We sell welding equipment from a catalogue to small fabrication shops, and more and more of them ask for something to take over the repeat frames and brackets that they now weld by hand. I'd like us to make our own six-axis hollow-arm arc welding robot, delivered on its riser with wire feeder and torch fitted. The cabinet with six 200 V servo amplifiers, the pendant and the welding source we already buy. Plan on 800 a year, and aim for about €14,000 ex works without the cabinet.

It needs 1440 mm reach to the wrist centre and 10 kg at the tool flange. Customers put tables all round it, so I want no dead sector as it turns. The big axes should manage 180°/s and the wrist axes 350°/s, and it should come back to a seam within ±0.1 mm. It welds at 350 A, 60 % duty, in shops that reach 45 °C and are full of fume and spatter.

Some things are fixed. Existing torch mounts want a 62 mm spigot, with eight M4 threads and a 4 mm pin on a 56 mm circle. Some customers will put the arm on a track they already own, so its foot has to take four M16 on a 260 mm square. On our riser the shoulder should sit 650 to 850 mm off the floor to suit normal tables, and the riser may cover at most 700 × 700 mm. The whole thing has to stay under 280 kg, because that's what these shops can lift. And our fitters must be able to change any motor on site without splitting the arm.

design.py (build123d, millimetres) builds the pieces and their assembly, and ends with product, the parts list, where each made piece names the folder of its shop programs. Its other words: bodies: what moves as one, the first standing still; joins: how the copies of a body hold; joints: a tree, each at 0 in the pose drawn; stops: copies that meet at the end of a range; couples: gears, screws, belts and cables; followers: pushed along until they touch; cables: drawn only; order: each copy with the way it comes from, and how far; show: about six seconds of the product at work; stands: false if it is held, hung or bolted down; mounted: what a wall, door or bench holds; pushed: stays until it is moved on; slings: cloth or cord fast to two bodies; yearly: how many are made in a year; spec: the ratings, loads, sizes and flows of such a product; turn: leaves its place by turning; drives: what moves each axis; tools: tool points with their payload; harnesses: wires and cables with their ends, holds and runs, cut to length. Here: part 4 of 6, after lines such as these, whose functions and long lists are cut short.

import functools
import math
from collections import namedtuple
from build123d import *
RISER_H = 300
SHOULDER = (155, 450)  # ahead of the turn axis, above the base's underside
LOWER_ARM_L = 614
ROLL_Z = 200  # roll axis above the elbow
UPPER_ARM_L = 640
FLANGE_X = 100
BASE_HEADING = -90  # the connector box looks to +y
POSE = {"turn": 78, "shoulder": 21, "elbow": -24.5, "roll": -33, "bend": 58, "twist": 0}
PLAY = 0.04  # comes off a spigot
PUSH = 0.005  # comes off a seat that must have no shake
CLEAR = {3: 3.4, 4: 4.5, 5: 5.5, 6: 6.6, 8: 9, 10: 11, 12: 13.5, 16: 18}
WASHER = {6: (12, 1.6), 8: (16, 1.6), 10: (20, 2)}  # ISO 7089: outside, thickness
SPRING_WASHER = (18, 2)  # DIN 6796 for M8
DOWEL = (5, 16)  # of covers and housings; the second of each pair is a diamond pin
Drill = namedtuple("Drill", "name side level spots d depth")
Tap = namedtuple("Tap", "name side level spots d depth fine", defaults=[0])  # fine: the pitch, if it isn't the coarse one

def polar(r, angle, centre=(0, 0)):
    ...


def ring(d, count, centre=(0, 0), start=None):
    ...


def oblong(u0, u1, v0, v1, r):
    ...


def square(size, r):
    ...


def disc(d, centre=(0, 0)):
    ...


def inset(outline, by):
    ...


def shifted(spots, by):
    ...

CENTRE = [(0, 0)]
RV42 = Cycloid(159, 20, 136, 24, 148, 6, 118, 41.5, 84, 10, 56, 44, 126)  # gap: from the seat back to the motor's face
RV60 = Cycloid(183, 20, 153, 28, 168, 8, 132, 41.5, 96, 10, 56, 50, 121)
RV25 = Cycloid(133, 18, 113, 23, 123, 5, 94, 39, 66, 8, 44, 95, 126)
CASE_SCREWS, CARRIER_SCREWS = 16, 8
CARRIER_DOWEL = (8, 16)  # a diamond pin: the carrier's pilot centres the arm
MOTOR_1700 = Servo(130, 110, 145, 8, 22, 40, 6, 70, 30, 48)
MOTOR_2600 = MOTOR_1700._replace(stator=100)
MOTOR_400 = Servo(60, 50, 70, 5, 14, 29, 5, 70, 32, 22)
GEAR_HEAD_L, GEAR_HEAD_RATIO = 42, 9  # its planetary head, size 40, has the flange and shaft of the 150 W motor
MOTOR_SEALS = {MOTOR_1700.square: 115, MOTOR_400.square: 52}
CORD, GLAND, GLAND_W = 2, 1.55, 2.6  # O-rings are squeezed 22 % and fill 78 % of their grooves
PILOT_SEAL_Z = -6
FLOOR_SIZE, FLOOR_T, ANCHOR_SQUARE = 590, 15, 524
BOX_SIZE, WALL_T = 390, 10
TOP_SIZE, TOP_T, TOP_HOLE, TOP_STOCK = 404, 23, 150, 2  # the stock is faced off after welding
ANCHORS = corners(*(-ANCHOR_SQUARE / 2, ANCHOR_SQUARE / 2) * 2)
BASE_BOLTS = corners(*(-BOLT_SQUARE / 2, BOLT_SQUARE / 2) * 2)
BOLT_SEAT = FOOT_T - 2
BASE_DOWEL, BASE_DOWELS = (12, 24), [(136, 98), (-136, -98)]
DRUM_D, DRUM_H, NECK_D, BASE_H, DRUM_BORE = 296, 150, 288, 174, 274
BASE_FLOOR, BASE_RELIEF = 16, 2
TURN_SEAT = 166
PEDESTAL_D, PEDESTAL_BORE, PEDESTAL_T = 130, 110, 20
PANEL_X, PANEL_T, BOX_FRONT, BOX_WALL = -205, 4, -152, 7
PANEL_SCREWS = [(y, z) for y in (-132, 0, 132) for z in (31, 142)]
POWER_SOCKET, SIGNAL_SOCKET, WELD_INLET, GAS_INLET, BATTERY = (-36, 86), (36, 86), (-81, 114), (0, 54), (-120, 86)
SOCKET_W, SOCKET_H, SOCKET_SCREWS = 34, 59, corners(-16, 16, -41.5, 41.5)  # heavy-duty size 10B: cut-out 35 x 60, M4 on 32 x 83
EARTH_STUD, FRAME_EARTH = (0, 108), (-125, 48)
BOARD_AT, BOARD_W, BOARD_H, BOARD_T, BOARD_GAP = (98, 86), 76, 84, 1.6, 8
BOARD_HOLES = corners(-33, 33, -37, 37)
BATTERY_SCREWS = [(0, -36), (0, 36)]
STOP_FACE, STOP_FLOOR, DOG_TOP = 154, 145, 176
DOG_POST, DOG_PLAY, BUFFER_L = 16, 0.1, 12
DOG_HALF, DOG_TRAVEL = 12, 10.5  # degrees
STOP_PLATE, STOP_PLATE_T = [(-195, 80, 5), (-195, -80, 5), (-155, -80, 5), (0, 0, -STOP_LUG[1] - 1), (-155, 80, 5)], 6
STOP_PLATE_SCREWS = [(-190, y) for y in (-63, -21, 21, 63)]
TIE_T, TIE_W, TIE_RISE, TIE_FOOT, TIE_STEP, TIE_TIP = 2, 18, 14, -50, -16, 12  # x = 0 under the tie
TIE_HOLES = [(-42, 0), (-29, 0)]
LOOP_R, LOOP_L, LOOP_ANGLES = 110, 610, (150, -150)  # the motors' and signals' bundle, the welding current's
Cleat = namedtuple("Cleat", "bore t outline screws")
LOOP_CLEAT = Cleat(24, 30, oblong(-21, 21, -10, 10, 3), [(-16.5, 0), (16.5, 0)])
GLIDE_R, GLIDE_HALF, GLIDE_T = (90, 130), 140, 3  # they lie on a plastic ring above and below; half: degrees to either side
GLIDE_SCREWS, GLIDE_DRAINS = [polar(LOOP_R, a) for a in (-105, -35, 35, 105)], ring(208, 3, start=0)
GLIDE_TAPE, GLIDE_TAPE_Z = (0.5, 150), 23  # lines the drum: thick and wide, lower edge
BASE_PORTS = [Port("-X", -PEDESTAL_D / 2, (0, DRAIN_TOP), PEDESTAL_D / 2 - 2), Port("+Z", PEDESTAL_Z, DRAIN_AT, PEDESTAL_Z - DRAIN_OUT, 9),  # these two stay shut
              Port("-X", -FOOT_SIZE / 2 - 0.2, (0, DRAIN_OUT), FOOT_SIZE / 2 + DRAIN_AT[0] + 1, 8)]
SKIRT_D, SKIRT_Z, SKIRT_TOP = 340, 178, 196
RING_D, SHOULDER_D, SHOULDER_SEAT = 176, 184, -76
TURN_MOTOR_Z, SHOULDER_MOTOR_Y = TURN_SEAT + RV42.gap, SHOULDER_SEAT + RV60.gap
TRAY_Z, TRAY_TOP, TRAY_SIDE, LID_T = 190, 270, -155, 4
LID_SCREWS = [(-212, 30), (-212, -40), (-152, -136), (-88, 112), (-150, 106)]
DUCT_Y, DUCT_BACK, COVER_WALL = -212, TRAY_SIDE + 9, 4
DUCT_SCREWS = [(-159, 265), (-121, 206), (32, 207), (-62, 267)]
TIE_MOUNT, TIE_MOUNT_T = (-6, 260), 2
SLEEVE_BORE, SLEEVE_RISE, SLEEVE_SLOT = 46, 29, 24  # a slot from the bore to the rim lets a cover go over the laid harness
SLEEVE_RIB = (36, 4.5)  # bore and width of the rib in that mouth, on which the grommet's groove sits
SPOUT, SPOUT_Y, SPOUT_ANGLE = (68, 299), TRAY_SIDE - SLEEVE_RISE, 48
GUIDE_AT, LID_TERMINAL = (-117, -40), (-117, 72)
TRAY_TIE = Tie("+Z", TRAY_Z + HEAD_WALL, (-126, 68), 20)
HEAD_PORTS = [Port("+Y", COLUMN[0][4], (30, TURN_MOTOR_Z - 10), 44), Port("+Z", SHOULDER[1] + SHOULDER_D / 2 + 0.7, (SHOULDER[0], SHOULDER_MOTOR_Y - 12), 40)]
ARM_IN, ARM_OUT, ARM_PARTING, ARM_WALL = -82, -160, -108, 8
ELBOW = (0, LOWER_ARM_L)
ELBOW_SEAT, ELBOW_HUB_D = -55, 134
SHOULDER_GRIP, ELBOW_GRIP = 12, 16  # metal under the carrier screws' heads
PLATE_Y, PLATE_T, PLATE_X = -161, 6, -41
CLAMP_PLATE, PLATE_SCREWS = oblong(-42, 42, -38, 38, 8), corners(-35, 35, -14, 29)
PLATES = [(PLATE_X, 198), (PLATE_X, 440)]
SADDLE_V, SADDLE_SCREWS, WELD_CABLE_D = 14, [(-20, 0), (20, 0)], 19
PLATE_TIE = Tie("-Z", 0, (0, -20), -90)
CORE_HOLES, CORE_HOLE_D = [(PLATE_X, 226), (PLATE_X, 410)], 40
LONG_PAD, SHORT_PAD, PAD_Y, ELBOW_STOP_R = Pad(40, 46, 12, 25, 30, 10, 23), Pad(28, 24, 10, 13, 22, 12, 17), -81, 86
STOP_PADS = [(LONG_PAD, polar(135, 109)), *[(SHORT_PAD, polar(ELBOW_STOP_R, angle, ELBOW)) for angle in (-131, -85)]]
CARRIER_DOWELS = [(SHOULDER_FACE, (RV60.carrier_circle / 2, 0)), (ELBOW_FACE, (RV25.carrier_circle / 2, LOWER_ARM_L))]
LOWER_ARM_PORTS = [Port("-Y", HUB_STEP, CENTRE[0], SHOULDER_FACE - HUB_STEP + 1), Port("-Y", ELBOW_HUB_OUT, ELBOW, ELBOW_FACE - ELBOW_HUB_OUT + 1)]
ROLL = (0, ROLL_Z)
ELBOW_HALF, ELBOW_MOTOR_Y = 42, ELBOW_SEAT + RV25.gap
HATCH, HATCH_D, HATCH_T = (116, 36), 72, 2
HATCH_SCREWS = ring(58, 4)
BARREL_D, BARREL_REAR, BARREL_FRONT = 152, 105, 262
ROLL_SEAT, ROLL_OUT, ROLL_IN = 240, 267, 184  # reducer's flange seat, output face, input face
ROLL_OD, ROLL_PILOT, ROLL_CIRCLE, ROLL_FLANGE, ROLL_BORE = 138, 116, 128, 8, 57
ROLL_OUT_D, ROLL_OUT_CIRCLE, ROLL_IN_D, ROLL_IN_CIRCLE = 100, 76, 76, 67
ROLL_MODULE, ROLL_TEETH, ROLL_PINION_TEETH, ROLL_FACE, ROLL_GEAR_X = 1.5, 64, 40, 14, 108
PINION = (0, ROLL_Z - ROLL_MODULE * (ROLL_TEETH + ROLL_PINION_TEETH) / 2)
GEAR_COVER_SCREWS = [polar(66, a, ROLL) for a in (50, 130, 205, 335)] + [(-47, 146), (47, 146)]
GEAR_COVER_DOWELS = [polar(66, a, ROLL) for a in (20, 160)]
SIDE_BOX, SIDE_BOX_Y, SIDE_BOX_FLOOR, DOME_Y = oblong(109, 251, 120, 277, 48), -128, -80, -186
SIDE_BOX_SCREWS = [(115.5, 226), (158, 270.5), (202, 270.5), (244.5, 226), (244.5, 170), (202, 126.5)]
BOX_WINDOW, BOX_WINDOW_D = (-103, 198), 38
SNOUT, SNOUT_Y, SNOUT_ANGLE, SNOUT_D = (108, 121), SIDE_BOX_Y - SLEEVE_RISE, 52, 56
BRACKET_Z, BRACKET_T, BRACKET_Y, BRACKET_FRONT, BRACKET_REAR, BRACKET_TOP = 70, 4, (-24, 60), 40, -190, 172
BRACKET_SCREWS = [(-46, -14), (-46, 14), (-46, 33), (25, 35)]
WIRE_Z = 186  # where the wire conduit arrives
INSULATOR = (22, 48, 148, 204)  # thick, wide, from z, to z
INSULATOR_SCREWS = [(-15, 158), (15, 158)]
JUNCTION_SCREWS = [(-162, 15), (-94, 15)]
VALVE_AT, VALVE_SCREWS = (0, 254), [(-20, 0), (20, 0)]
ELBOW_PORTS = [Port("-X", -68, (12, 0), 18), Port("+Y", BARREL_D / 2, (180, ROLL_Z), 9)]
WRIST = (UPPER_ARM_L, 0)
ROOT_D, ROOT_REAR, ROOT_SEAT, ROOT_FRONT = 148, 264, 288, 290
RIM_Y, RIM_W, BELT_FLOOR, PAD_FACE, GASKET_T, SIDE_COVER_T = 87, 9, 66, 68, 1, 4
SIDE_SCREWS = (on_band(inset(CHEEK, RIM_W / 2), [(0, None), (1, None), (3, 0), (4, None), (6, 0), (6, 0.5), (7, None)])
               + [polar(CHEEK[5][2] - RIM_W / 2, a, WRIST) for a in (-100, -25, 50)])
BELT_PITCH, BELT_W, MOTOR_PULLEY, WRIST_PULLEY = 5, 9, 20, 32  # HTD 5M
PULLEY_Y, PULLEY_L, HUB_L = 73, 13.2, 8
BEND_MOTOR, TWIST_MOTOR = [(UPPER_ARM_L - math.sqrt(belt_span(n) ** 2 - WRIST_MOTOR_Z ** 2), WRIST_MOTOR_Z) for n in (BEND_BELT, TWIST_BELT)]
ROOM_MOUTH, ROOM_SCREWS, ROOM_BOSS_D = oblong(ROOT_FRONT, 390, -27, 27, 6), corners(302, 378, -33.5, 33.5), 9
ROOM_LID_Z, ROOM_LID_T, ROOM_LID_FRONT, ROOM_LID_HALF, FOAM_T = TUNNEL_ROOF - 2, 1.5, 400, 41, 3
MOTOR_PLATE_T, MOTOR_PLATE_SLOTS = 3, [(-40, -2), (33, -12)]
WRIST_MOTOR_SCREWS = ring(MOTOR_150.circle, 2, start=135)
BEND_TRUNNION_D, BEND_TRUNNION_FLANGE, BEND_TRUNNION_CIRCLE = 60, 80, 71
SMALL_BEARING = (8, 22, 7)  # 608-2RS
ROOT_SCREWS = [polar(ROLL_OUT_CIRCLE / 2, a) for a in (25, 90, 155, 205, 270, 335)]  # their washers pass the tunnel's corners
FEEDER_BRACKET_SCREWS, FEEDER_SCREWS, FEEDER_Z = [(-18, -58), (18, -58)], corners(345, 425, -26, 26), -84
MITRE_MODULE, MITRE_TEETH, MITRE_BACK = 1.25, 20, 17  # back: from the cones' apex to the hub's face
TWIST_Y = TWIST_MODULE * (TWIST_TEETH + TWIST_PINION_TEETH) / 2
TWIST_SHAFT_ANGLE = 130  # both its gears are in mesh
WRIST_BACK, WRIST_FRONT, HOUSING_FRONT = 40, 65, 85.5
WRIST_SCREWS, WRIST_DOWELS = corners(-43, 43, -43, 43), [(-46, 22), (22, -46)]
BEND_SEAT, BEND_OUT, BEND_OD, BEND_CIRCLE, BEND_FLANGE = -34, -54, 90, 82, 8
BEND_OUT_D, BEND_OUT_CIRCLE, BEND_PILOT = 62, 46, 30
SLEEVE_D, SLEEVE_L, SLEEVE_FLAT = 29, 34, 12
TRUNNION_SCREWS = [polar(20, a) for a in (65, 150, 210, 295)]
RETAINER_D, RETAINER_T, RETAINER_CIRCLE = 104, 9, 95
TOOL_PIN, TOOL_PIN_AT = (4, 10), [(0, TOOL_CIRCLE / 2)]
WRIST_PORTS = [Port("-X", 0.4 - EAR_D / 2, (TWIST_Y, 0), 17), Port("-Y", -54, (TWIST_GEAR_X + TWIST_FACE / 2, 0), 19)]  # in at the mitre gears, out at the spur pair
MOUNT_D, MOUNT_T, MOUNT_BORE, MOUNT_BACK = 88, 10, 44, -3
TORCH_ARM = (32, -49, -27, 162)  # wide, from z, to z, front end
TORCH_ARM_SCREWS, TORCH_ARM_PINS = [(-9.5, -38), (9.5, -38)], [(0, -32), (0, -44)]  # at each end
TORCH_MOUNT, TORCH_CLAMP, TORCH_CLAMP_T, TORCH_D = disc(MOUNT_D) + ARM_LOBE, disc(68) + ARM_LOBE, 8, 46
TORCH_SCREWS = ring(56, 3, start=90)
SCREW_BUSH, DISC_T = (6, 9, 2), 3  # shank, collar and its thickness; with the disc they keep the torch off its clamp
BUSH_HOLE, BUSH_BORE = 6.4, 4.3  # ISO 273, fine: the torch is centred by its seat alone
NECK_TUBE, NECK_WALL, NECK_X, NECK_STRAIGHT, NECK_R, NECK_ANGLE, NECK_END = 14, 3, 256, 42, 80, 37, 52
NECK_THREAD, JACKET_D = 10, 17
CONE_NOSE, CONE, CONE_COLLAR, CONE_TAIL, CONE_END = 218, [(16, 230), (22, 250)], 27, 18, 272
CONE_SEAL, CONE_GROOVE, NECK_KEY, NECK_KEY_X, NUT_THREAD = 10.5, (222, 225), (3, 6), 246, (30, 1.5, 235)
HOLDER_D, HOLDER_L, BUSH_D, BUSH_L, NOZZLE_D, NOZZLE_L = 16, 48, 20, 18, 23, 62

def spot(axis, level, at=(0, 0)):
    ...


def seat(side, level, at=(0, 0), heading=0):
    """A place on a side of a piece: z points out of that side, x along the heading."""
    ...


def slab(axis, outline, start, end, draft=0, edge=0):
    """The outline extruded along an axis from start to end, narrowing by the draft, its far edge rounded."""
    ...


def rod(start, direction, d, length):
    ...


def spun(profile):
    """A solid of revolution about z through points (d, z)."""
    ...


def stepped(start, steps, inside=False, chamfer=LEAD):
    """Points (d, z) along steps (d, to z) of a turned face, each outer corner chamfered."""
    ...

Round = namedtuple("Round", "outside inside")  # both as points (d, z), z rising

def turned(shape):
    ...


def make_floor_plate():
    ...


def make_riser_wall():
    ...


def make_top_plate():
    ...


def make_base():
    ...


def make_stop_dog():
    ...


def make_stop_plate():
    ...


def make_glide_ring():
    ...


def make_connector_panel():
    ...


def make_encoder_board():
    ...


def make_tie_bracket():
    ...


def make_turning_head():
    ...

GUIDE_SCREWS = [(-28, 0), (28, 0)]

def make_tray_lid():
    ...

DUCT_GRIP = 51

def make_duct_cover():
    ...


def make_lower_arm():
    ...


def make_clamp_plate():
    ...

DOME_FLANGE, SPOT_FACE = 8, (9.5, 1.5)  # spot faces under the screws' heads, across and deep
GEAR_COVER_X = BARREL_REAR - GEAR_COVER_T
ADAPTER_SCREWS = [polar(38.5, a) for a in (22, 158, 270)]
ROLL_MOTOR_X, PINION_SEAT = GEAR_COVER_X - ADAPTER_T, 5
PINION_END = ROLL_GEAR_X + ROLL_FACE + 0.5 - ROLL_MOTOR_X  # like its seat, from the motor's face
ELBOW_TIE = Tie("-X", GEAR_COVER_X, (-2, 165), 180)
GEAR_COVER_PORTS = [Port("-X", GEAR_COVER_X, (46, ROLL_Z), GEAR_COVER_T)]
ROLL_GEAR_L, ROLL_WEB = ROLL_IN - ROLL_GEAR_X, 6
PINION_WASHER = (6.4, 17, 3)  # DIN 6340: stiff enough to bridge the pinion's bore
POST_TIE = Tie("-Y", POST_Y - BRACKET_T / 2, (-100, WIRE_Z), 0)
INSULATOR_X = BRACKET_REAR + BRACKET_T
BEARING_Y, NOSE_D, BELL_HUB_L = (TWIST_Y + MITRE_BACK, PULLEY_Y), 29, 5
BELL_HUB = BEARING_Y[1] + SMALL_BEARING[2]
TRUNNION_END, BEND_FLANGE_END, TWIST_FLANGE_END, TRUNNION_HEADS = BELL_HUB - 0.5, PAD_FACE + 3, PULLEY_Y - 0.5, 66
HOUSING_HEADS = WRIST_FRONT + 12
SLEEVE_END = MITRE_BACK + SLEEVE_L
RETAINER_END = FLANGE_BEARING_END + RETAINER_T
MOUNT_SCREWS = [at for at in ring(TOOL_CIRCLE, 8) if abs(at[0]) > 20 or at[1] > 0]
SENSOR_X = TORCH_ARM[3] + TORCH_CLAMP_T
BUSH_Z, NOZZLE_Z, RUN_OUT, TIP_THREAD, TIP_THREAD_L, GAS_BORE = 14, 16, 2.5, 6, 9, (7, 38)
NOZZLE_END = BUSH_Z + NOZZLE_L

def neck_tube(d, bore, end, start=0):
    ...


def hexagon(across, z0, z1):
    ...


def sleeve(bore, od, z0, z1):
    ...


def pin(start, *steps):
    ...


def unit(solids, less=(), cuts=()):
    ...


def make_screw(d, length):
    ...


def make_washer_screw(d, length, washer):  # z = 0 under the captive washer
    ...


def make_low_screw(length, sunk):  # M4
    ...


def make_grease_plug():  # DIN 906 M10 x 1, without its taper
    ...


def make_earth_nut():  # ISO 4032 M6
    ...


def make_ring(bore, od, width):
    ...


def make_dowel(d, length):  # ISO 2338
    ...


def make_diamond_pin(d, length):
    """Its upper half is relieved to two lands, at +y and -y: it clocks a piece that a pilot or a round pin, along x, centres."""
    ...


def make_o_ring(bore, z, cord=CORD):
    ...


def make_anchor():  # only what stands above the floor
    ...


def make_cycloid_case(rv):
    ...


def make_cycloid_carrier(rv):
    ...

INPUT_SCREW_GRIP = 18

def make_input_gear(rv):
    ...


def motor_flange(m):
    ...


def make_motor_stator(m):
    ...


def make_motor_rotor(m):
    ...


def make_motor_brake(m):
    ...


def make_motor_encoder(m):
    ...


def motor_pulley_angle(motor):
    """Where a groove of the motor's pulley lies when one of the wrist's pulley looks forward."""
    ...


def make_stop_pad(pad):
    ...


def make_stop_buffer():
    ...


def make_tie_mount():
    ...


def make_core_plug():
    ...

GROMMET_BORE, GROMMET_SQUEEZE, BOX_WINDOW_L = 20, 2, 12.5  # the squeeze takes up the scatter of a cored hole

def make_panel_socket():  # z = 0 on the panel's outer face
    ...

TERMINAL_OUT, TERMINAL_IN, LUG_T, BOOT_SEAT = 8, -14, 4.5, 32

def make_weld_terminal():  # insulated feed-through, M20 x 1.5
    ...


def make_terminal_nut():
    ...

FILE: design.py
def make_terminal_boot():  # it grips the terminal's collar, and the cable leaves along x
    room = [(0, 0, BOOT_SEAT / 2 - 0.1), (30, 0, 12)]
    return unit([slab("Z", inset(room, -2), 0, 28, edge=5)], [slab("Z", room, 0, 26, edge=3), slab("X", [(0, -10, 10.5), (0, 15, 10.5)], 30, 50)])


def make_panel_nut(d):
    return unit([hexagon(d + 6, 0, 5)], [sleeve(0, d, 0, 5)])


def make_gas_coupling():  # bulkhead push-in fitting, M14 x 1
    return unit([pin(-16, (14, 16)), hexagon(19, 0, 5)], [sleeve(0, 5, -16, 16)])


def make_battery():
    return unit([slab("Z", oblong(-15, 15, -28, 28, 4), 0, 18, edge=3), slab("Z", oblong(-6, 6, -41, 41, 3), 0, 3)], cuts=[Drill("screws", "+Z", 3, BATTERY_SCREWS, CLEAR[3], 3)])


def make_board_spacer():
    return unit([hexagon(5.5, 0, BOARD_GAP), sleeve(0, 3, -PANEL_T, 0)], [sleeve(0, 3, 2, BOARD_GAP)])


GUIDE_H, SADDLE_T = 14, 2.5


def make_cable_guide():
    return unit([slab("Y", [(-19, 3, 3), (19, 3, 3), (0, 24, 22)], -12, 12), slab("Z", oblong(-35, 35, -12, 12, 4), 0, 4)],
                [slab("Y", disc(WELD_CABLE_D, (0, GUIDE_H)), -13, 13)], [Drill("screws", "+Z", 4, GUIDE_SCREWS, CLEAR[4], 4)])


SADDLE_H = WELD_CABLE_D / 2 + 2


def make_cable_saddle():
    return unit([slab("Y", [(-9, 1, 1), (9, 1, 1), (0, SADDLE_H + 0.5, SADDLE_H)], -9, 9), slab("Z", oblong(-29, 29, -9, 9, 2), 0, SADDLE_T)],
                [slab("Y", disc(WELD_CABLE_D, (0, SADDLE_H)), -10, 10), slab("Z", oblong(-5, 5, -12, 12, 1), 0, 1)],
                [Drill("screws", "+Z", SADDLE_T, SADDLE_SCREWS, CLEAR[5], SADDLE_T)])


CLEAT = Cleat(WELD_CABLE_D, 23, oblong(-19, 19, -7, 7, 3), [(-14, 0), (14, 0)])


def make_cleat(cleat, flare=0):
    half = cleat.outline[-1][1] + cleat.outline[-1][2]
    bore = spun([(0, -half), (cleat.bore + flare, -half), (cleat.bore, -half / 2), (cleat.bore, half / 2), (cleat.bore + flare, half), (0, half)])
    return unit([slab("Z", cleat.outline, 0, cleat.t)], [bore.moved(seat("+Y", 0, (0, cleat.t / 2)))], [Drill("screws", "+Z", cleat.t, cleat.screws, CLEAR[4], cleat.t)])


def make_glide_tape():
    t, wide = GLIDE_TAPE
    return unit([sleeve(DRUM_BORE - 2 * t, DRUM_BORE, 0, wide)], [slab("Z", oblong(-150, -92, -150, 150, 1), 0, wide)])


# The cloth sleeves over shoulder and elbow, in the lower arm's frame: their middle lines from the tie to the cover's mouth.
TIED_R, CLOTH_T, FOLD = 12.5, 0.8, 10

SHOULDER_SLEEVE = [(-41, -134.5, 170), (-28, -147, 128), (1, -168, 66), (20, -169, -2), (19, -171, -60), (-1, -179, -114)]
ELBOW_SLEEVE = [(-41, -134.5, 428), (-39, -134.5, 470), (-31, -142, 512), (-16, -156, 572), (8, -158, 653), (31, -158, 716)]
SPOUT_MOUTH = Rot(0, -POSE["shoulder"], 0) * Pos(spot("Y", SPOUT_Y, SPOUT) - spot("Y", 0, SHOULDER)) * Rot(0, 270 - SPOUT_ANGLE, 0)
SNOUT_MOUTH = Pos(0, 0, LOWER_ARM_L) * Rot(0, POSE["elbow"], 0) * Pos(spot("Y", SNOUT_Y, SNOUT)) * Rot(0, 90 - SNOUT_ANGLE, 0)


def make_sleeve_grommet():  # its lip snaps behind the cover's rib, and its tongue shuts the slot
    rib, wide = SLEEVE_RIB
    outside = stepped(-12, [(SLEEVE_BORE - 2 * CLOTH_T, -2), (SLEEVE_BORE + 1, 0), (rib + GROMMET_SQUEEZE, wide), (SLEEVE_BORE - 2, wide + 3)], chamfer=0)
    tongue = slab("Z", oblong(-SLEEVE_SLOT / 2, SLEEVE_SLOT / 2, 18, SLEEVE_RISE, 0.5), -2, 22)
    return unit([turned(Round([*outside, (rib - 2, wide + 9)], [])), tongue], [sleeve(0, GROMMET_BORE, -12, wide + 9)])


def make_cloth_sleeve(route, mouth):
    first, last = Vector(0, 0, route[1][2] - route[0][2]).normalized(), Plane(mouth).z_dir
    line = Edge.make_spline([Vector(route[0]) + first * FOLD, *map(Vector, route[1:]), mouth.position - last * 12], [first, last])
    count = round(line.length / FOLD)
    rings = [(Vector(route[0]), first, TIED_R)]
    for k in range(count + 1):
        loose = min(1, k / 4, (count - k) / 3)
        slant = (line % (k / count)).rotate(Axis.Y, 15 * loose * math.sin(0.7 * k))
        rings.append((line @ (k / count), slant, min(TIED_R + 1.8 * k, SLEEVE_BORE / 2) - loose * (1 + 2.5 * (k % 2))))
    rings.append((mouth.position - last * 2, last, SLEEVE_BORE / 2))
    outside, inside = [[Edge.make_circle(r - less, Plane(at, along.cross(Vector(0, 1, 0)).cross(along), along)) for at, along, r in rings] for less in (0, CLOTH_T)]
    edges = outside + inside[::-1]
    return unit([Solid(Shell([Face.make_surface_from_curves(a, b) for a, b in zip(edges, edges[1:] + edges[:1])]))])


VALVE_L = 34


def make_gas_valve():  # z = 0 on the gear cover
    shield = slab("X", [(-22, 3, 3), (14, 3, 3), (14, 26, 3), (-22, 38, 3)], 33, 35)
    return unit([slab("Z", oblong(-14, 14, -15, 15, 3), 0, VALVE_L, edge=2), slab("Z", oblong(-25, 35, -7, 7, 1), 0, 3), shield],
                cuts=[Drill("screws", "+Z", 3, VALVE_SCREWS, CLEAR[4], 3)])


# The pieces behind the elbow, the feeder and the torch are drawn in the frames of their links.
WIRE_LINE = (0, WIRE_Z)
INLET_FRONT, TANG, TANG_Y, GAS_INLET_X = INSULATOR_X + INSULATOR[0], (-128, 104), -15, (-84, -40)
TANG_T, CLEAT_AT, SENSE_AT = 10, (TANG[0], 158), (TANG[0], 152)
TANG_TAPS = [Tap("lug", "-Y", TANG_Y - 4, [TANG], 8, 11), Tap("cleat", "-Y", TANG_Y, shifted(CLEAT.screws, CLEAT_AT), 4, TANG_T), Tap("sense lead", "+Y", TANG_Y + TANG_T, [SENSE_AT], 4, 8)]
JUNCTION_TAPS = [Tap("feet", "-Z", BRACKET_Z + BRACKET_T, JUNCTION_SCREWS, 6, 14)]
DOOR_Y, DOOR_SCREWS = -42, [(358, -42), (417, -26)]
FEEDER_TAPS = [Tap("feet", "-Z", FEEDER_Z, FEEDER_SCREWS, 6, 14), Tap("door", "-Y", DOOR_Y, DOOR_SCREWS, 5, 11)]
FEEDER_IN, FEEDER_OUT = 308, 446
SENSOR_TAPS = [Tap("clamp", "-X", SENSOR_X + DISC_T, TORCH_SCREWS, 4, 9)]
TORCH_IN, TORCH_REAR, CAP_END, BODY_END, CORE_STEP = 72, 76, 106, 148, 200
GAS_WAY, GAS_WAY_Z, LINER = 3, 4.5, (4, 1.6)  # the gas has a gallery of its own, beside the wire, as far as the neck
SWIVEL_L, LINER_REAR = 26, CONE_NOSE - 10


def along_x(solid, at=(0, 0)):
    return solid.moved(seat("+X", 0, at))


def wire_and_gas_ways(start, end):
    return [along_x(sleeve(0, LINER[1], start, end)), along_x(sleeve(0, GAS_WAY, start, end), (0, GAS_WAY_Z))]


def swivel_stem(start, play=0):
    return along_x(spun([(0, start), *shifted([(18, 0), (18, 15), (21, 18), (18, 21), (18, SWIVEL_L + play / 2)], (play, start)), (0, start + SWIVEL_L + play / 2)]))


def make_swivel(start):
    """The side of a rotary connection for current, gas and wire that its cable keeps from turning; contacts and seals are inside"""
    gallery = sleeve(2 * GAS_WAY_Z - GAS_WAY - 0.4, 2 * GAS_WAY_Z + GAS_WAY + 0.4, start + SWIVEL_L - GAS_WAY, start + SWIVEL_L)
    return unit([swivel_stem(start)], [*wire_and_gas_ways(start, start + SWIVEL_L), along_x(gallery)])


def make_wire_inlet():
    stem = pin(-212, (20 - PLAY, INLET_FRONT), (30, -150), (24, -142), (30, -114), (12, GAS_INLET_X[0]))
    tang = [slab("Y", outline, y, TANG_Y + TANG_T) for outline, y in ((oblong(-139, -117, 92, WIRE_Z, 4), TANG_Y), (shifted(CLEAT.outline, CLEAT_AT), TANG_Y), (disc(BOOT_SEAT, TANG), TANG_Y - 4))]
    return unit([along_x(stem, WIRE_LINE), *tang], [along_x(sleeve(0, LINER[0], -215, 0), WIRE_LINE)], TANG_TAPS)


def make_gas_inlet():
    gallery = [slab("Z", disc(GAS_WAY + 1, (-60, 0)), WIRE_Z + GAS_WAY_Z - 1, WIRE_Z + 14), along_x(sleeve(0, GAS_WAY, -61, 0), (0, WIRE_Z + GAS_WAY_Z))]
    return unit([along_x(hexagon(19, GAS_INLET_X[0], GAS_INLET_X[1] - 6), WIRE_LINE), along_x(pin(GAS_INLET_X[0], (16, GAS_INLET_X[1])), WIRE_LINE),
                 slab("Z", disc(10, (-60, 0)), WIRE_Z, WIRE_Z + 14)], [along_x(sleeve(0, LINER[0], -215, 0), WIRE_LINE), *gallery])


def make_conduit_coupling():
    return unit([along_x(pin(-276, (44, -266), (38, -210), (42, -194), (26, INSULATOR_X)), WIRE_LINE)], [along_x(pin(-280, (6, -214), (20, -180)), WIRE_LINE)])


def make_junction_box():
    floor = BRACKET_Z + BRACKET_T
    return unit([slab("Z", oblong(-172, -110, 0, 54, 6), floor, floor + 62, edge=4), slab("Z", oblong(-120, -84, 0, 50, 6), floor, floor + 26, edge=4)], cuts=JUNCTION_TAPS)


def make_wire_feeder():
    side = [(330, -72, 12), (466, -72, 12), (484, -54, 12), (484, -10, 12), (460, -2, 12), (330, -2, 12)]
    return unit([slab("Y", side, 0, s * 38, edge=4) for s in (-1, 1)] + [
        slab("Y", oblong(326, 440, -56, 2, 10), -30, DOOR_Y, edge=2),  # door over the four rollers
        along_x(pin(324, (26, 436)), (-29, -69)),  # pressure lever
        slab("Y", oblong(FEEDER_OUT, 494, -88, -56, 6), 34, 70, edge=3),  # servo motor, beside the way of the torch
        along_x(pin(FEEDER_IN + 8, (25, FEEDER_IN + SWIVEL_L + 2)))],
        [slab("Y", oblong(FEEDER_OUT, 520, -46, 30, 4), -28, 28), swivel_stem(FEEDER_IN, 0.06), *wire_and_gas_ways(FEEDER_IN, FEEDER_OUT)], FEEDER_TAPS)


def make_door_screw():
    return unit([pin(-10, (5, 0), (14, 3))])


def make_torch_core():
    """The only live part of the torch's body."""
    socket = [(0, LINER_REAR), (LINER[0], LINER_REAR), (LINER[0], CONE_NOSE - 4), (NECK_TUBE, CONE_NOSE - 4), (NECK_TUBE, CONE[0][1] - 3), (CONE[0][0], CONE[0][1] - 1), *CONE, (0, CONE[1][1])]
    keyway = slab("Z", [(NECK_KEY_X - 1, 0, NECK_KEY[0] / 2 + PUSH / 2), (NECK_X, 0, NECK_KEY[0] / 2 + PUSH / 2)], 0, 13.3)
    return unit([along_x(pin(TORCH_REAR + 2, (28, CAP_END), (16, CORE_STEP), (26, NUT_THREAD[2]), (NUT_THREAD[0], CONE[1][1])))],
                [swivel_stem(TORCH_IN, 0.06), *wire_and_gas_ways(TORCH_REAR, CONE_NOSE), along_x(spun(socket)), keyway])


def make_torch_insulator():
    outside = stepped(CAP_END, [(32, BODY_END), (TORCH_D - PUSH, SENSOR_X), (64, SENSOR_X + DISC_T), (34, NUT_THREAD[2] - 0.5)], chamfer=0.3)
    inside = stepped(CAP_END, [(16, CORE_STEP), (26, NUT_THREAD[2] - 0.5)], True, 0)
    return unit([along_x(turned(Round(outside, inside)))], cuts=[Drill("screws", "-X", SENSOR_X, TORCH_SCREWS, BUSH_HOLE, DISC_T)])


def make_screw_bush():  # z = 0 on the clamp
    shank, collar, t = SCREW_BUSH
    return unit([sleeve(BUSH_BORE, shank, 0.5 - TORCH_CLAMP_T - DISC_T, 0), sleeve(BUSH_BORE, collar, 0, t)])


def make_torch_cap():
    return unit([along_x(pin(TORCH_REAR, (34, 82), (42, CAP_END)))], [along_x(sleeve(0, 19, 0, CAP_END)), along_x(sleeve(0, 28, TORCH_REAR + 2, CAP_END))])


def make_torch_body():
    return unit([along_x(pin(CAP_END, (TORCH_D - 1, BODY_END)))], [along_x(sleeve(0, 32, 0, BODY_END))])


def make_shock_sensor():
    rear, front = SENSOR_X + DISC_T, NUT_THREAD[2] - 3
    body = spun([(0, rear), (64, rear), (64, 182), (56, 184), (56, 212), (42, 216), (42, 221), (48, 222), (48, 228), (40, 229), (40, front), (0, front)])
    return unit([along_x(body), slab("Z", oblong(rear + 1, 212, -13, 13, 4), 20, 39, edge=2)], [along_x(sleeve(0, 34, 0, front))], SENSOR_TAPS)


def make_neck_nut():
    d, _, rear = NUT_THREAD
    body = spun([(d, rear), (44, rear), (46, rear + 1), (46, 252), (34, 261), (30, 263), (30, CONE_END), (22, 280), (CONE_TAIL + 1.5, 280), (CONE_TAIL + 1.5, NECK_X), (d, NECK_X)])
    return unit([along_x(body)], [[along_x(sleeve(0, 6, rear, NECK_X), at) for at in ring(50, 12)]])


def make_neck_jacket():
    return neck_tube(JACKET_D, NECK_TUBE, NECK_END - NECK_THREAD - 1, CONE_END - NECK_X)


def make_neck_liner():  # leads the wire to the tip; the gas passes the flats of its nipple
    return unit([neck_tube(*LINER, NECK_END - NECK_THREAD + HOLDER_L - 7, LINER_REAR - NECK_X), slab("X", square(5.6, 0.6), 1.5, 8)], [rod((0, 0, 0), (1, 0, 0), LINER[1], 9)])


def make_nozzle_bush():  # its skirt covers the tip holder and laps the neck's jacket
    return unit([turned(Round(stepped(-10, [(NOZZLE_D, NOZZLE_Z), (BUSH_D, BUSH_Z + BUSH_L)], chamfer=0.3),
                              stepped(-10, [(HOLDER_D + 3.4, BUSH_Z), (HOLDER_D + 0.6, BUSH_Z + RUN_OUT + 1), (HOLDER_D, BUSH_Z + BUSH_L)], True, 0.3)))])


def make_contact_tip():  # M6, for 1.2 mm wire
    return unit([spun([(1.3, HOLDER_L - 4), (4.4, HOLDER_L - 7), (6, HOLDER_L - 7), (6, HOLDER_L), (8, HOLDER_L), (8, NOZZLE_END - 6), (4.5, NOZZLE_END + 1), (1.3, NOZZLE_END + 1)])])


# ================================================================ where everything stands
ON_FLOOR = Location()
ON_BASE = Pos(0, 0, RISER_H) * Rot(0, 0, BASE_HEADING)
ON_HEAD = ON_BASE * Rot(0, 0, POSE["turn"])
ON_LOWER = ON_HEAD * Pos(spot("Y", 0, SHOULDER)) * Rot(0, POSE["shoulder"], 0)
ON_ELBOW = ON_LOWER * Pos(0, 0, LOWER_ARM_L) * Rot(0, POSE["elbow"], 0)
ON_UPPER = ON_ELBOW * Pos(0, 0, ROLL_Z) * Rot(POSE["roll"], 0, 0)
ON_WRIST = ON_UPPER * Pos(UPPER_ARM_L, 0, 0) * Rot(0, POSE["bend"], 0)
ON_TWIST = ON_WRIST * Rot(POSE["twist"], 0, 0)
ON_TOOL = ON_TWIST * Pos(FLANGE_X, 0, 0)

TURN_CASE, TURN_CARRIER = ON_HEAD * seat("-Z", TURN_SEAT), ON_BASE * seat("-Z", TURN_SEAT)
SHOULDER_CASE, SHOULDER_CARRIER = ON_HEAD * seat("-Y", SHOULDER_SEAT, SHOULDER), ON_LOWER * seat("-Y", SHOULDER_SEAT)
ELBOW_CASE, ELBOW_CARRIER = ON_ELBOW * seat("-Y", ELBOW_SEAT), ON_LOWER * seat("-Y", ELBOW_SEAT, ELBOW)
AT_TURN_MOTOR = ON_HEAD * seat("-Z", TURN_MOTOR_Z, heading=90)
AT_SHOULDER_MOTOR = ON_HEAD * seat("-Y", SHOULDER_MOTOR_Y, SHOULDER, 180)
AT_ELBOW_MOTOR = ON_ELBOW * seat("-Y", ELBOW_MOTOR_Y, heading=90)
AT_ROLL_MOTOR = ON_ELBOW * seat("+X", ROLL_MOTOR_X, PINION)
AT_BEND_MOTOR = ON_UPPER * seat("-Y", -PAD_FACE, BEND_MOTOR, 180)
AT_GEAR_HEAD = ON_UPPER * seat("+Y", PAD_FACE, TWIST_MOTOR, 180)
AT_TWIST_MOTOR = AT_GEAR_HEAD * Pos(0, 0, -GEAR_HEAD_L)
AT_ROLL_ROTOR = AT_ROLL_MOTOR * Rot(0, 0, 180 / ROLL_PINION_TEETH)
AT_BEND_ROTOR = ON_UPPER * seat("-Y", -PAD_FACE, BEND_MOTOR, motor_pulley_angle(BEND_MOTOR))
AT_HEAD_OUTPUT = ON_UPPER * seat("+Y", PAD_FACE, TWIST_MOTOR, motor_pulley_angle(TWIST_MOTOR))
ROLL_AXIS, ROLL_OUTPUT = ON_ELBOW * seat("+X", 0, ROLL), ON_UPPER * seat("+X", 0)
RIGHT_TIP, LEFT_TIP = ON_UPPER * seat("-Y", 0, WRIST), ON_UPPER * seat("+Y", 0, WRIST)
BEND_CASE, BEND_OUTPUT = ON_WRIST * seat("-Y", BEND_SEAT), RIGHT_TIP * Pos(0, 0, -BEND_SEAT)
LEFT_EAR = ON_WRIST * seat("+Y", 0)
AT_SLEEVE = ON_WRIST * seat("+X", 0, (TWIST_Y, 0))
TWIST_LINE = AT_SLEEVE * Rot(0, 0, TWIST_SHAFT_ANGLE)
WRIST_AXIS, FLANGE_AXIS, TOOL_AXIS = ON_WRIST * seat("+X", 0), ON_TWIST * seat("+X", 0), ON_TOOL * seat("+X", 0)
AT_HOLDER = ON_TOOL * Pos(NECK_X + NECK_STRAIGHT, 0, -NECK_R) * Rot(0, NECK_ANGLE, 0) * Pos(0, 0, NECK_R) * seat("+X", NECK_END - NECK_THREAD)
AT_PLATES = [ON_LOWER * seat("-Y", PLATE_Y, at) for at in PLATES]
AT_SADDLES = [plate * Pos(0, SADDLE_V, PLATE_T) for plate in AT_PLATES]
AT_TIES = [link * seat(*tie) for link, tie in (
    (ON_HEAD, TRAY_TIE), (AT_PLATES[0], PLATE_TIE), (AT_PLATES[1], PLATE_TIE), (ON_ELBOW, ELBOW_TIE), (ON_ELBOW, POST_TIE))]
AT_GLIDES = [ON_BASE * seat("+Z", BASE_FLOOR), ON_HEAD * seat("-Z", SKIRT_Z)]
AT_LOOP_CLEATS = [link * seat(side, level, polar(LOOP_R, angle), angle) for link, side, level in ((ON_BASE, "+Z", BASE_FLOOR), (ON_HEAD, "-Z", SKIRT_Z)) for angle in LOOP_ANGLES]
AT_PADS = [ON_LOWER * seat("+Y", PAD_Y, at) for _, at in STOP_PADS]
PANEL_OUT, LID_TOP = PANEL_X - PANEL_T, TRAY_TOP + LID_T
AT_SOCKETS = [ON_BASE * seat("-X", PANEL_OUT, at) for at in (POWER_SOCKET, SIGNAL_SOCKET)]
AT_TERMINALS = [ON_BASE * seat("-X", PANEL_OUT, WELD_INLET), ON_HEAD * seat("+Z", LID_TOP, LID_TERMINAL)]
AT_GAS, AT_BATTERY = ON_BASE * seat("-X", PANEL_OUT, GAS_INLET), ON_BASE * seat("+X", PANEL_X, BATTERY)
AT_BOOTS = [ON_BASE * seat("+X", PANEL_X, WELD_INLET, -90), ON_HEAD * seat("+Z", LID_TOP, LID_TERMINAL, -90), ON_ELBOW * seat("-Y", TANG_Y, TANG, 90)]
AT_CLEAT, AT_TIE_MOUNT = ON_ELBOW * seat("-Y", TANG_Y, CLEAT_AT), ON_HEAD * seat("-Y", DUCT_Y, TIE_MOUNT)
AT_BOARD = ON_BASE * seat("+X", PANEL_X + BOARD_GAP, BOARD_AT)
AT_GUIDE, AT_VALVE = ON_HEAD * seat("+Z", LID_TOP, GUIDE_AT), ON_ELBOW * seat("-X", GEAR_COVER_X, VALVE_AT)
AT_GROMMET = ON_ELBOW * seat("-X", SIDE_BOX[0][0] - SIDE_BOX[0][2] - 0.5, BOX_WINDOW)
AT_SMALL_BEARINGS = [*[tip * Pos(0, 0, y) for tip in (RIGHT_TIP, LEFT_TIP) for y in BEARING_Y], *[TWIST_LINE * Pos(0, 0, x) for x in (MITRE_BACK, SLEEVE_END - SMALL_BEARING[2])]]
AT_PLUGS = [link * seat(*port[:3]) for link, ports in (
    (ON_BASE, BASE_PORTS), (ON_HEAD, HEAD_PORTS), (ON_LOWER, LOWER_ARM_PORTS), (ON_ELBOW, ELBOW_PORTS + GEAR_COVER_PORTS), (ON_WRIST, WRIST_PORTS)) for port in ports]
FLIP, BEHIND_PANEL, ON_MOTOR_SHAFT = Rot(180, 0, 0), Pos(0, 0, -PANEL_T - 5), Pos(0, 0, PULLEY_Y - PAD_FACE)
AT_END_SCREWS = [AT_BEND_ROTOR * ON_MOTOR_SHAFT * Pos(0, 0, HUB_L), AT_HEAD_OUTPUT * ON_MOTOR_SHAFT * Pos(0, 0, HUB_L),
                 LEFT_TIP * Pos(0, 0, BELL_HUB + BELL_HUB_L), LEFT_TIP * Pos(0, 0, BEARING_Y[0] - HUB_L) * FLIP, TWIST_LINE * Pos(0, 0, MITRE_BACK - HUB_L) * FLIP]
SPACERS = (BEARING_Y[1] - BEARING_Y[0] - SMALL_BEARING[2], SLEEVE_L - 2 * SMALL_BEARING[2])  # the end screws clamp through these, not through the balls
BELT_Y, COVER_Y = PULLEY_Y + (PULLEY_L + 0.5 - BELT_W) / 2, RIM_Y + GASKET_T


def heads(frame, level, spots, side="+Z"):
    return [frame * seat(side, level, at) for at in spots]


def pin_pair(frame, side, level, spots):
    """Places of a round dowel and of its diamond pin, whose lands stand square to the line between the two."""
    (u0, v0), (u1, v1) = spots
    return [frame * seat(side, level, at, math.degrees(math.atan2(v1 - v0, u1 - u0))) for at in spots]


AT_DOWELS, AT_DIAMOND_DOWELS = zip(pin_pair(ON_ELBOW, "-X", BARREL_REAR + DOWEL[1] / 2, GEAR_COVER_DOWELS), pin_pair(ON_WRIST, "+X", WRIST_FRONT - DOWEL[1] / 2, WRIST_DOWELS))
AT_ARM_PINS, AT_DIAMOND_PINS = zip(pin_pair(ON_TOOL, "-X", MOUNT_T + TOOL_PIN[1] / 2, TORCH_ARM_PINS), pin_pair(ON_TOOL, "+X", TORCH_ARM[3] - TOOL_PIN[1] / 2, TORCH_ARM_PINS))

# Screws of class 12.9: thread, length, places, and the kind if it isn't a plain ISO 4762. All but the lugs', which are 8.8 with spring
# washers, and the earths' go in with thread locker, as do the end, draw and set screws and the bearing nut; the locker is not drawn
Screws = namedtuple("Screws", "d length places kind", defaults=["Screw"])
PAINTED, BUTTON, SUNK, WASHERED, LUG = "Painted screw", "Button screw", "Sunk screw", "Washer screw", "Lug screw"
SCREWS = {
    "base right": (16, 40, heads(ON_BASE, BOLT_SEAT + 3, BASE_BOLTS[:2])),
    "base left": (16, 40, heads(ON_BASE, BOLT_SEAT + 3, BASE_BOLTS[2:])),
    "turn case": (6, 30, heads(TURN_CASE, RV42.flange, ring(RV42.case_circle, CASE_SCREWS))),
    "turn carrier": (10, 35, heads(TURN_CARRIER, RV42.face + PEDESTAL_T, ring(RV42.carrier_circle, CARRIER_SCREWS))),
    "shoulder case": (8, 30, heads(SHOULDER_CASE, RV60.flange, ring(RV60.case_circle, CASE_SCREWS))),
    "shoulder carrier": (10, 30, heads(SHOULDER_CARRIER, RV60.face + SHOULDER_GRIP, ring(RV60.carrier_circle, CARRIER_SCREWS)), WASHERED),
    "elbow case": (5, 30, heads(ELBOW_CASE, RV25.flange, ring(RV25.case_circle, CASE_SCREWS))),
    "elbow carrier": (8, 30, heads(ELBOW_CARRIER, RV25.face + ELBOW_GRIP, ring(RV25.carrier_circle, CARRIER_SCREWS)), WASHERED),
    **{f"{axis} {what}": screws for axis, motor in (("turn", AT_TURN_MOTOR), ("shoulder", AT_SHOULDER_MOTOR), ("elbow", AT_ELBOW_MOTOR)) for what, screws in (
        ("motor", (8, 25, heads(motor, -motor_flange(MOTOR_1700), ring(MOTOR_1700.circle, 4), "-Z"))),
        ("input gear", (6, 30, heads(motor, MOTOR_1700.shaft_l + INPUT_SCREW_GRIP, CENTRE))))},
    "panel": (5, 12, heads(ON_BASE, PANEL_OUT, PANEL_SCREWS, "-X")),
    "earth": (6, 12, heads(ON_BASE, PANEL_X + 1, [EARTH_STUD], "+X")),
    "frame earth": (6, 8, heads(ON_BASE, BOX_FRONT - BOX_WALL - 1, [FRAME_EARTH], "-X")),
    "stop plate": (6, 16, heads(ON_BASE, STOP_FACE + STOP_PLATE_T, STOP_PLATE_SCREWS)),
    "sockets": (4, 8, [p for socket in AT_SOCKETS for p in heads(socket, 4, SOCKET_SCREWS)]),
    "board": (3, 6, heads(AT_BOARD, BOARD_T, BOARD_HOLES) + heads(AT_BATTERY, 3, BATTERY_SCREWS)),
    **{f"tie {k + 1}": (5, 8, heads(tie, TIE_T, TIE_HOLES)) for k, tie in enumerate(AT_TIES)},
    **{f"loop cleat {k + 1}": (4, 40, heads(cleat, LOOP_CLEAT.t, LOOP_CLEAT.screws)) for k, cleat in enumerate(AT_LOOP_CLEATS)},
    **{f"glide {k + 1}": (4, 12, heads(glide, GLIDE_T - 0.3, GLIDE_SCREWS), SUNK) for k, glide in enumerate(AT_GLIDES)},
    **{f"inner lug {k + 1}": (8, 16, heads(terminal, TERMINAL_IN - LUG_T, CENTRE, "-Z"), LUG) for k, terminal in enumerate(AT_TERMINALS)},
    "outer lug": (8, 16, heads(AT_TERMINALS[1], TERMINAL_OUT + LUG_T, CENTRE), LUG),
    "tang": (8, 16, heads(ON_ELBOW, TANG_TAPS[0].level - LUG_T, [TANG], "-Y"), LUG),
    "cleat": (4, 30, heads(AT_CLEAT, CLEAT.t, CLEAT.screws)),
    "sense lead": (4, 8, heads(ON_ELBOW, TANG_Y + TANG_T + 1, [SENSE_AT], "+Y")),
    "lid": (5, 12, heads(ON_HEAD, LID_TOP, LID_SCREWS), PAINTED),
    "guide": (4, 8, heads(AT_GUIDE, 4, GUIDE_SCREWS)),
    "duct": (6, 60, heads(ON_HEAD, TRAY_SIDE - DUCT_GRIP, DUCT_SCREWS, "-Y"), PAINTED),
    "long pad": (LONG_PAD.screw, 55, [AT_PADS[0] * Pos(0, 0, LONG_PAD.grip)]),
    "short pads": (SHORT_PAD.screw, 40, [pad * Pos(0, 0, SHORT_PAD.grip) for pad in AT_PADS[1:]]),
    "tie mount": (4, 8, heads(AT_TIE_MOUNT, TIE_MOUNT_T, CENTRE)),
    "plates": (5, 16, [p for plate in AT_PLATES for p in heads(plate, PLATE_T, PLATE_SCREWS)], PAINTED),
    "saddles": (5, 8, [p for saddle in AT_SADDLES for p in heads(saddle, SADDLE_T, SADDLE_SCREWS)]),
    "elbow cover": (5, 16, heads(ON_ELBOW, SIDE_BOX_Y - DOME_FLANGE + SPOT_FACE[1], SIDE_BOX_SCREWS, "-Y"), PAINTED),
    "hatch": (4, 10, heads(ON_ELBOW, ELBOW_MOTOR_Y + HATCH_T, shifted(HATCH_SCREWS, HATCH), "+Y"), PAINTED),
    "roll case": (4, 16, heads(ROLL_AXIS, ROLL_SEAT + ROLL_FLANGE, ring(ROLL_CIRCLE, 8))),
    "roll gear": (4, 12, heads(ROLL_AXIS, ROLL_IN - ROLL_WEB, ring(ROLL_IN_CIRCLE, 6), "-Z")),
    "gear cover": (5, 20, heads(ON_ELBOW, GEAR_COVER_X, GEAR_COVER_SCREWS, "-X")),
    "roll motor": (5, 14, heads(AT_ROLL_MOTOR, -motor_flange(MOTOR_400), ring(MOTOR_400.circle, 4), "-Z")),
    "adapter left": (5, 18, heads(AT_ROLL_MOTOR, 0, ADAPTER_SCREWS[:1], "-Z")),
    "adapter right": (5, 18, heads(AT_ROLL_MOTOR, 0, ADAPTER_SCREWS[1:], "-Z")),
    "roll pinion": (6, 25, heads(AT_ROLL_ROTOR, PINION_END + PINION_WASHER[2], CENTRE)),
    "valve": (4, 10, heads(AT_VALVE, 3, VALVE_SCREWS)),
    "rear bracket": (6, 12, heads(ON_ELBOW, BRACKET_Z + BRACKET_T, BRACKET_SCREWS)),
    "junction": (6, 16, heads(ON_ELBOW, BRACKET_Z, JUNCTION_SCREWS, "-Z")),
    "insulator": (6, 16, heads(ON_ELBOW, BRACKET_REAR, INSULATOR_SCREWS, "-X")),
    "root": (6, 35, heads(ROLL_OUTPUT, ROOT_SEAT, ROOT_SCREWS), WASHERED),
    "room lid": (4, 10, heads(ON_UPPER, ROOM_LID_Z - ROOM_LID_T, ROOM_SCREWS, "-Z"), BUTTON),
    "feeder bracket": (6, 16, heads(ROLL_OUTPUT, ROOT_FRONT + BRACKET_T, FEEDER_BRACKET_SCREWS)),
    "feeder": (6, 16, heads(ON_UPPER, FEEDER_Z - BRACKET_T, FEEDER_SCREWS, "-Z")),
    **{f"{axis} {what}": screws for axis, side, s, motor in (("bend", "-Y", -1, BEND_MOTOR), ("twist", "+Y", 1, TWIST_MOTOR)) for what, screws in (
        ("motor", (4, 10, heads(ON_UPPER, s * (PAD_FACE + MOTOR_PLATE_T), shifted(WRIST_MOTOR_SCREWS, motor), side), BUTTON)),  # low heads, under the belt
        ("plate", (4, 10, heads(ON_UPPER, s * (PAD_FACE + MOTOR_PLATE_T), shifted(MOTOR_PLATE_SLOTS, motor), side), BUTTON)),
        ("cover", (4, 12, heads(ON_UPPER, s * (COVER_Y + SIDE_COVER_T), SIDE_SCREWS, side), SUNK)))},
    "bend case": (3, 14, heads(BEND_CASE, BEND_FLANGE, ring(BEND_CIRCLE, 8))),

    "bend trunnion": (4, 12, heads(RIGHT_TIP, BEND_FLANGE_END, ring(BEND_TRUNNION_CIRCLE, 6)), BUTTON),
    "bend output": (4, 20, heads(RIGHT_TIP, TRUNNION_HEADS, ring(BEND_OUT_CIRCLE, 6))),
    "twist trunnion": (3, 12, heads(LEFT_EAR, TRUNNION_HEADS, TRUNNION_SCREWS)),
    "housing": (5, 20, heads(WRIST_AXIS, HOUSING_HEADS, WRIST_SCREWS)),
    "retainer": (3, 12, heads(WRIST_AXIS, RETAINER_END - 3.5, ring(RETAINER_CIRCLE, 6, start=0))),
    "mount": (4, 16, heads(TOOL_AXIS, MOUNT_T, MOUNT_SCREWS)),
    "torch arm": (6, 20, heads(TOOL_AXIS, MOUNT_BACK + 6.5, TORCH_ARM_SCREWS, "-Z")),
    "torch clamp": (6, 20, heads(TOOL_AXIS, SENSOR_X, TORCH_ARM_SCREWS)),
    "torch": (4, 20, heads(TOOL_AXIS, TORCH_ARM[3] - SCREW_BUSH[2], TORCH_SCREWS, "-Z")),
}
SCREWS = {label: Screws(*row) for label, row in SCREWS.items()}


def screw_name(screws):
    return f"{screws.kind} M{screws.d}x{screws.length}"


def all_screws(d, length, kind="Screw"):
    if kind in (WASHERED, LUG):
        piece = make_washer_screw(d, length, SPRING_WASHER if kind == LUG else WASHER[d])
    else:
        piece = make_low_screw(length, kind == SUNK) if kind in (BUTTON, SUNK) else make_screw(d, length)
    return [place * piece for s in SCREWS.values() if (s.d, s.length, s.kind) == (d, length, kind) for place in s.places]


def copies(piece, places):
    return [place * piece for place in places]


if __name__ == "__main__":
    assembly = Compound(children=[
        ON_FLOOR * make_floor_plate(),  # Floor plate-1
        *copies(make_riser_wall(), [Rot(0, 0, a) * seat("-Y", WALL_T - BOX_SIZE / 2, (0, FLOOR_T)) for a in (0, 90, 180, 270)]),  # Riser wall
        ON_BASE * Pos(0, 0, -TOP_T) * make_top_plate(),  # Top plate-1
        *copies(make_anchor(), heads(ON_FLOOR, 0, ANCHORS)),  # Floor anchor
        ON_BASE * make_base(),  # Base-1
        *copies(make_dowel(*BASE_DOWEL), heads(ON_BASE, -BASE_DOWEL[1] / 2, BASE_DOWELS)),  # Base dowel
        ON_BASE * make_stop_dog(),  # Stop dog-1
        *copies(make_stop_buffer(), [ON_BASE * Rot(0, 0, 180 + s * (DOG_HALF + DOG_TRAVEL)) * Pos(0, s * BUFFER_L / 2, STOP_FLOOR) for s in (-1, 1)]),  # Stop buffer
        ON_BASE * Pos(0, 0, STOP_FACE) * make_stop_plate(),  # Stop plate-1
        *copies(make_ring(17, 30, 3), heads(ON_BASE, BOLT_SEAT, BASE_BOLTS)),  # Base washer
        ON_BASE * seat("+X", PANEL_OUT) * make_connector_panel(),  # Connector panel-1
        *copies(make_panel_socket(), AT_SOCKETS),  # Panel socket
        *copies(make_weld_terminal(), AT_TERMINALS),  # Weld terminal
        *copies(make_terminal_nut(), [at * BEHIND_PANEL for at in AT_TERMINALS]),  # Terminal nut
        *copies(make_terminal_boot(), AT_BOOTS),  # Terminal boot
        AT_GAS * make_gas_coupling(),  # Gas coupling-1
        AT_GAS * BEHIND_PANEL * make_panel_nut(14),  # Coupling nut-1
        ON_BASE * seat("-X", PANEL_OUT, EARTH_STUD) * make_earth_nut(),  # Earth nut-1
        *copies(make_grease_plug(), AT_PLUGS),  # Grease plug
        AT_BATTERY * make_battery(),  # Battery-1
        *copies(make_board_spacer(), heads(AT_BOARD, -BOARD_GAP, BOARD_HOLES)),  # Board spacer
        AT_BOARD * make_encoder_board(),  # Encoder board-1
        *copies(make_tie_bracket(), AT_TIES),  # Tie bracket
        *copies(make_glide_ring(), AT_GLIDES),  # Glide ring
        ON_BASE * Pos(0, 0, GLIDE_TAPE_Z) * make_glide_tape(),  # Glide tape-1
        *copies(make_cleat(LOOP_CLEAT, 3), AT_LOOP_CLEATS),  # Loop cleat
        ON_HEAD * make_turning_head(),  # Turning head-1
        TURN_CASE * make_cycloid_case(RV42),  # Turn reducer case-1
        TURN_CARRIER * make_cycloid_carrier(RV42),  # Turn reducer carrier-1
        AT_TURN_MOTOR * make_input_gear(RV42),  # Turn reducer input-1
        TURN_CASE * make_o_ring(RV42.pilot - 2 * CORD, PILOT_SEAL_Z),  # Turn case seal-1
        SHOULDER_CASE * make_cycloid_case(RV60),  # Shoulder reducer case-1
        SHOULDER_CARRIER * make_cycloid_carrier(RV60),  # Shoulder reducer carrier-1
        AT_SHOULDER_MOTOR * make_input_gear(RV60),  # Shoulder reducer input-1
        SHOULDER_CASE * make_o_ring(RV60.pilot - 2 * CORD, PILOT_SEAL_Z),  # Shoulder case seal-1
        *copies(make_o_ring(RV42.seal, RV42.face - GLAND / 2), [TURN_CARRIER, SHOULDER_CARRIER]),  # Main carrier seal
        *copies(make_motor_stator(MOTOR_1700), [AT_TURN_MOTOR, AT_ELBOW_MOTOR]),  # Main motor stator
        *copies(make_motor_rotor(MOTOR_1700), [AT_TURN_MOTOR, AT_ELBOW_MOTOR]),  # Main motor rotor
        *copies(make_motor_brake(MOTOR_1700), [AT_TURN_MOTOR, AT_ELBOW_MOTOR]),  # Main motor brake
        *copies(make_motor_encoder(MOTOR_1700), [AT_TURN_MOTOR, AT_ELBOW_MOTOR]),  # Main motor encoder
        AT_SHOULDER_MOTOR * make_motor_stator(MOTOR_2600),  # Shoulder motor stator-1
        AT_SHOULDER_MOTOR * make_motor_rotor(MOTOR_2600),  # Shoulder motor rotor-1
        AT_SHOULDER_MOTOR * make_motor_brake(MOTOR_2600),  # Shoulder motor brake-1
        AT_SHOULDER_MOTOR * make_motor_encoder(MOTOR_2600),  # Shoulder motor encoder-1
        *copies(make_o_ring(MOTOR_SEALS[MOTOR_1700.square], -GLAND / 2), [AT_TURN_MOTOR, AT_SHOULDER_MOTOR, AT_ELBOW_MOTOR]),  # Motor seal
        ON_HEAD * Pos(0, 0, TRAY_TOP) * make_tray_lid(),  # Tray lid-1
        AT_GUIDE * make_cable_guide(),  # Cable guide-1
        ON_HEAD * make_duct_cover(),  # Duct cover-1
        AT_TIE_MOUNT * make_tie_mount(),  # Tie mount-1
        ON_LOWER * make_lower_arm(),  # Lower arm-1
        *copies(make_core_plug(), heads(ON_LOWER, ARM_IN, CORE_HOLES, "+Y")),  # Core plug
        AT_PADS[0] * make_stop_pad(LONG_PAD),  # Stop pad-1
        *copies(make_stop_pad(SHORT_PAD), AT_PADS[1:]),  # Short stop pad
        *copies(make_diamond_pin(*CARRIER_DOWEL), [ON_LOWER * seat("+Y", face - CARRIER_DOWEL[1] / 2, at) for face, at in CARRIER_DOWELS]),  # Carrier dowel
        *copies(make_clamp_plate(), AT_PLATES),  # Clamp plate
        *copies(make_cable_saddle(), AT_SADDLES),  # Cable saddle
        ON_LOWER * make_cloth_sleeve(SHOULDER_SLEEVE, SPOUT_MOUTH),  # Shoulder sleeve-1
        ON_LOWER * make_cloth_sleeve(ELBOW_SLEEVE, SNOUT_MOUTH),  # Elbow sleeve-1
        *copies(make_sleeve_grommet(), [ON_LOWER * SPOUT_MOUTH, ON_LOWER * SNOUT_MOUTH]),  # Sleeve grommet
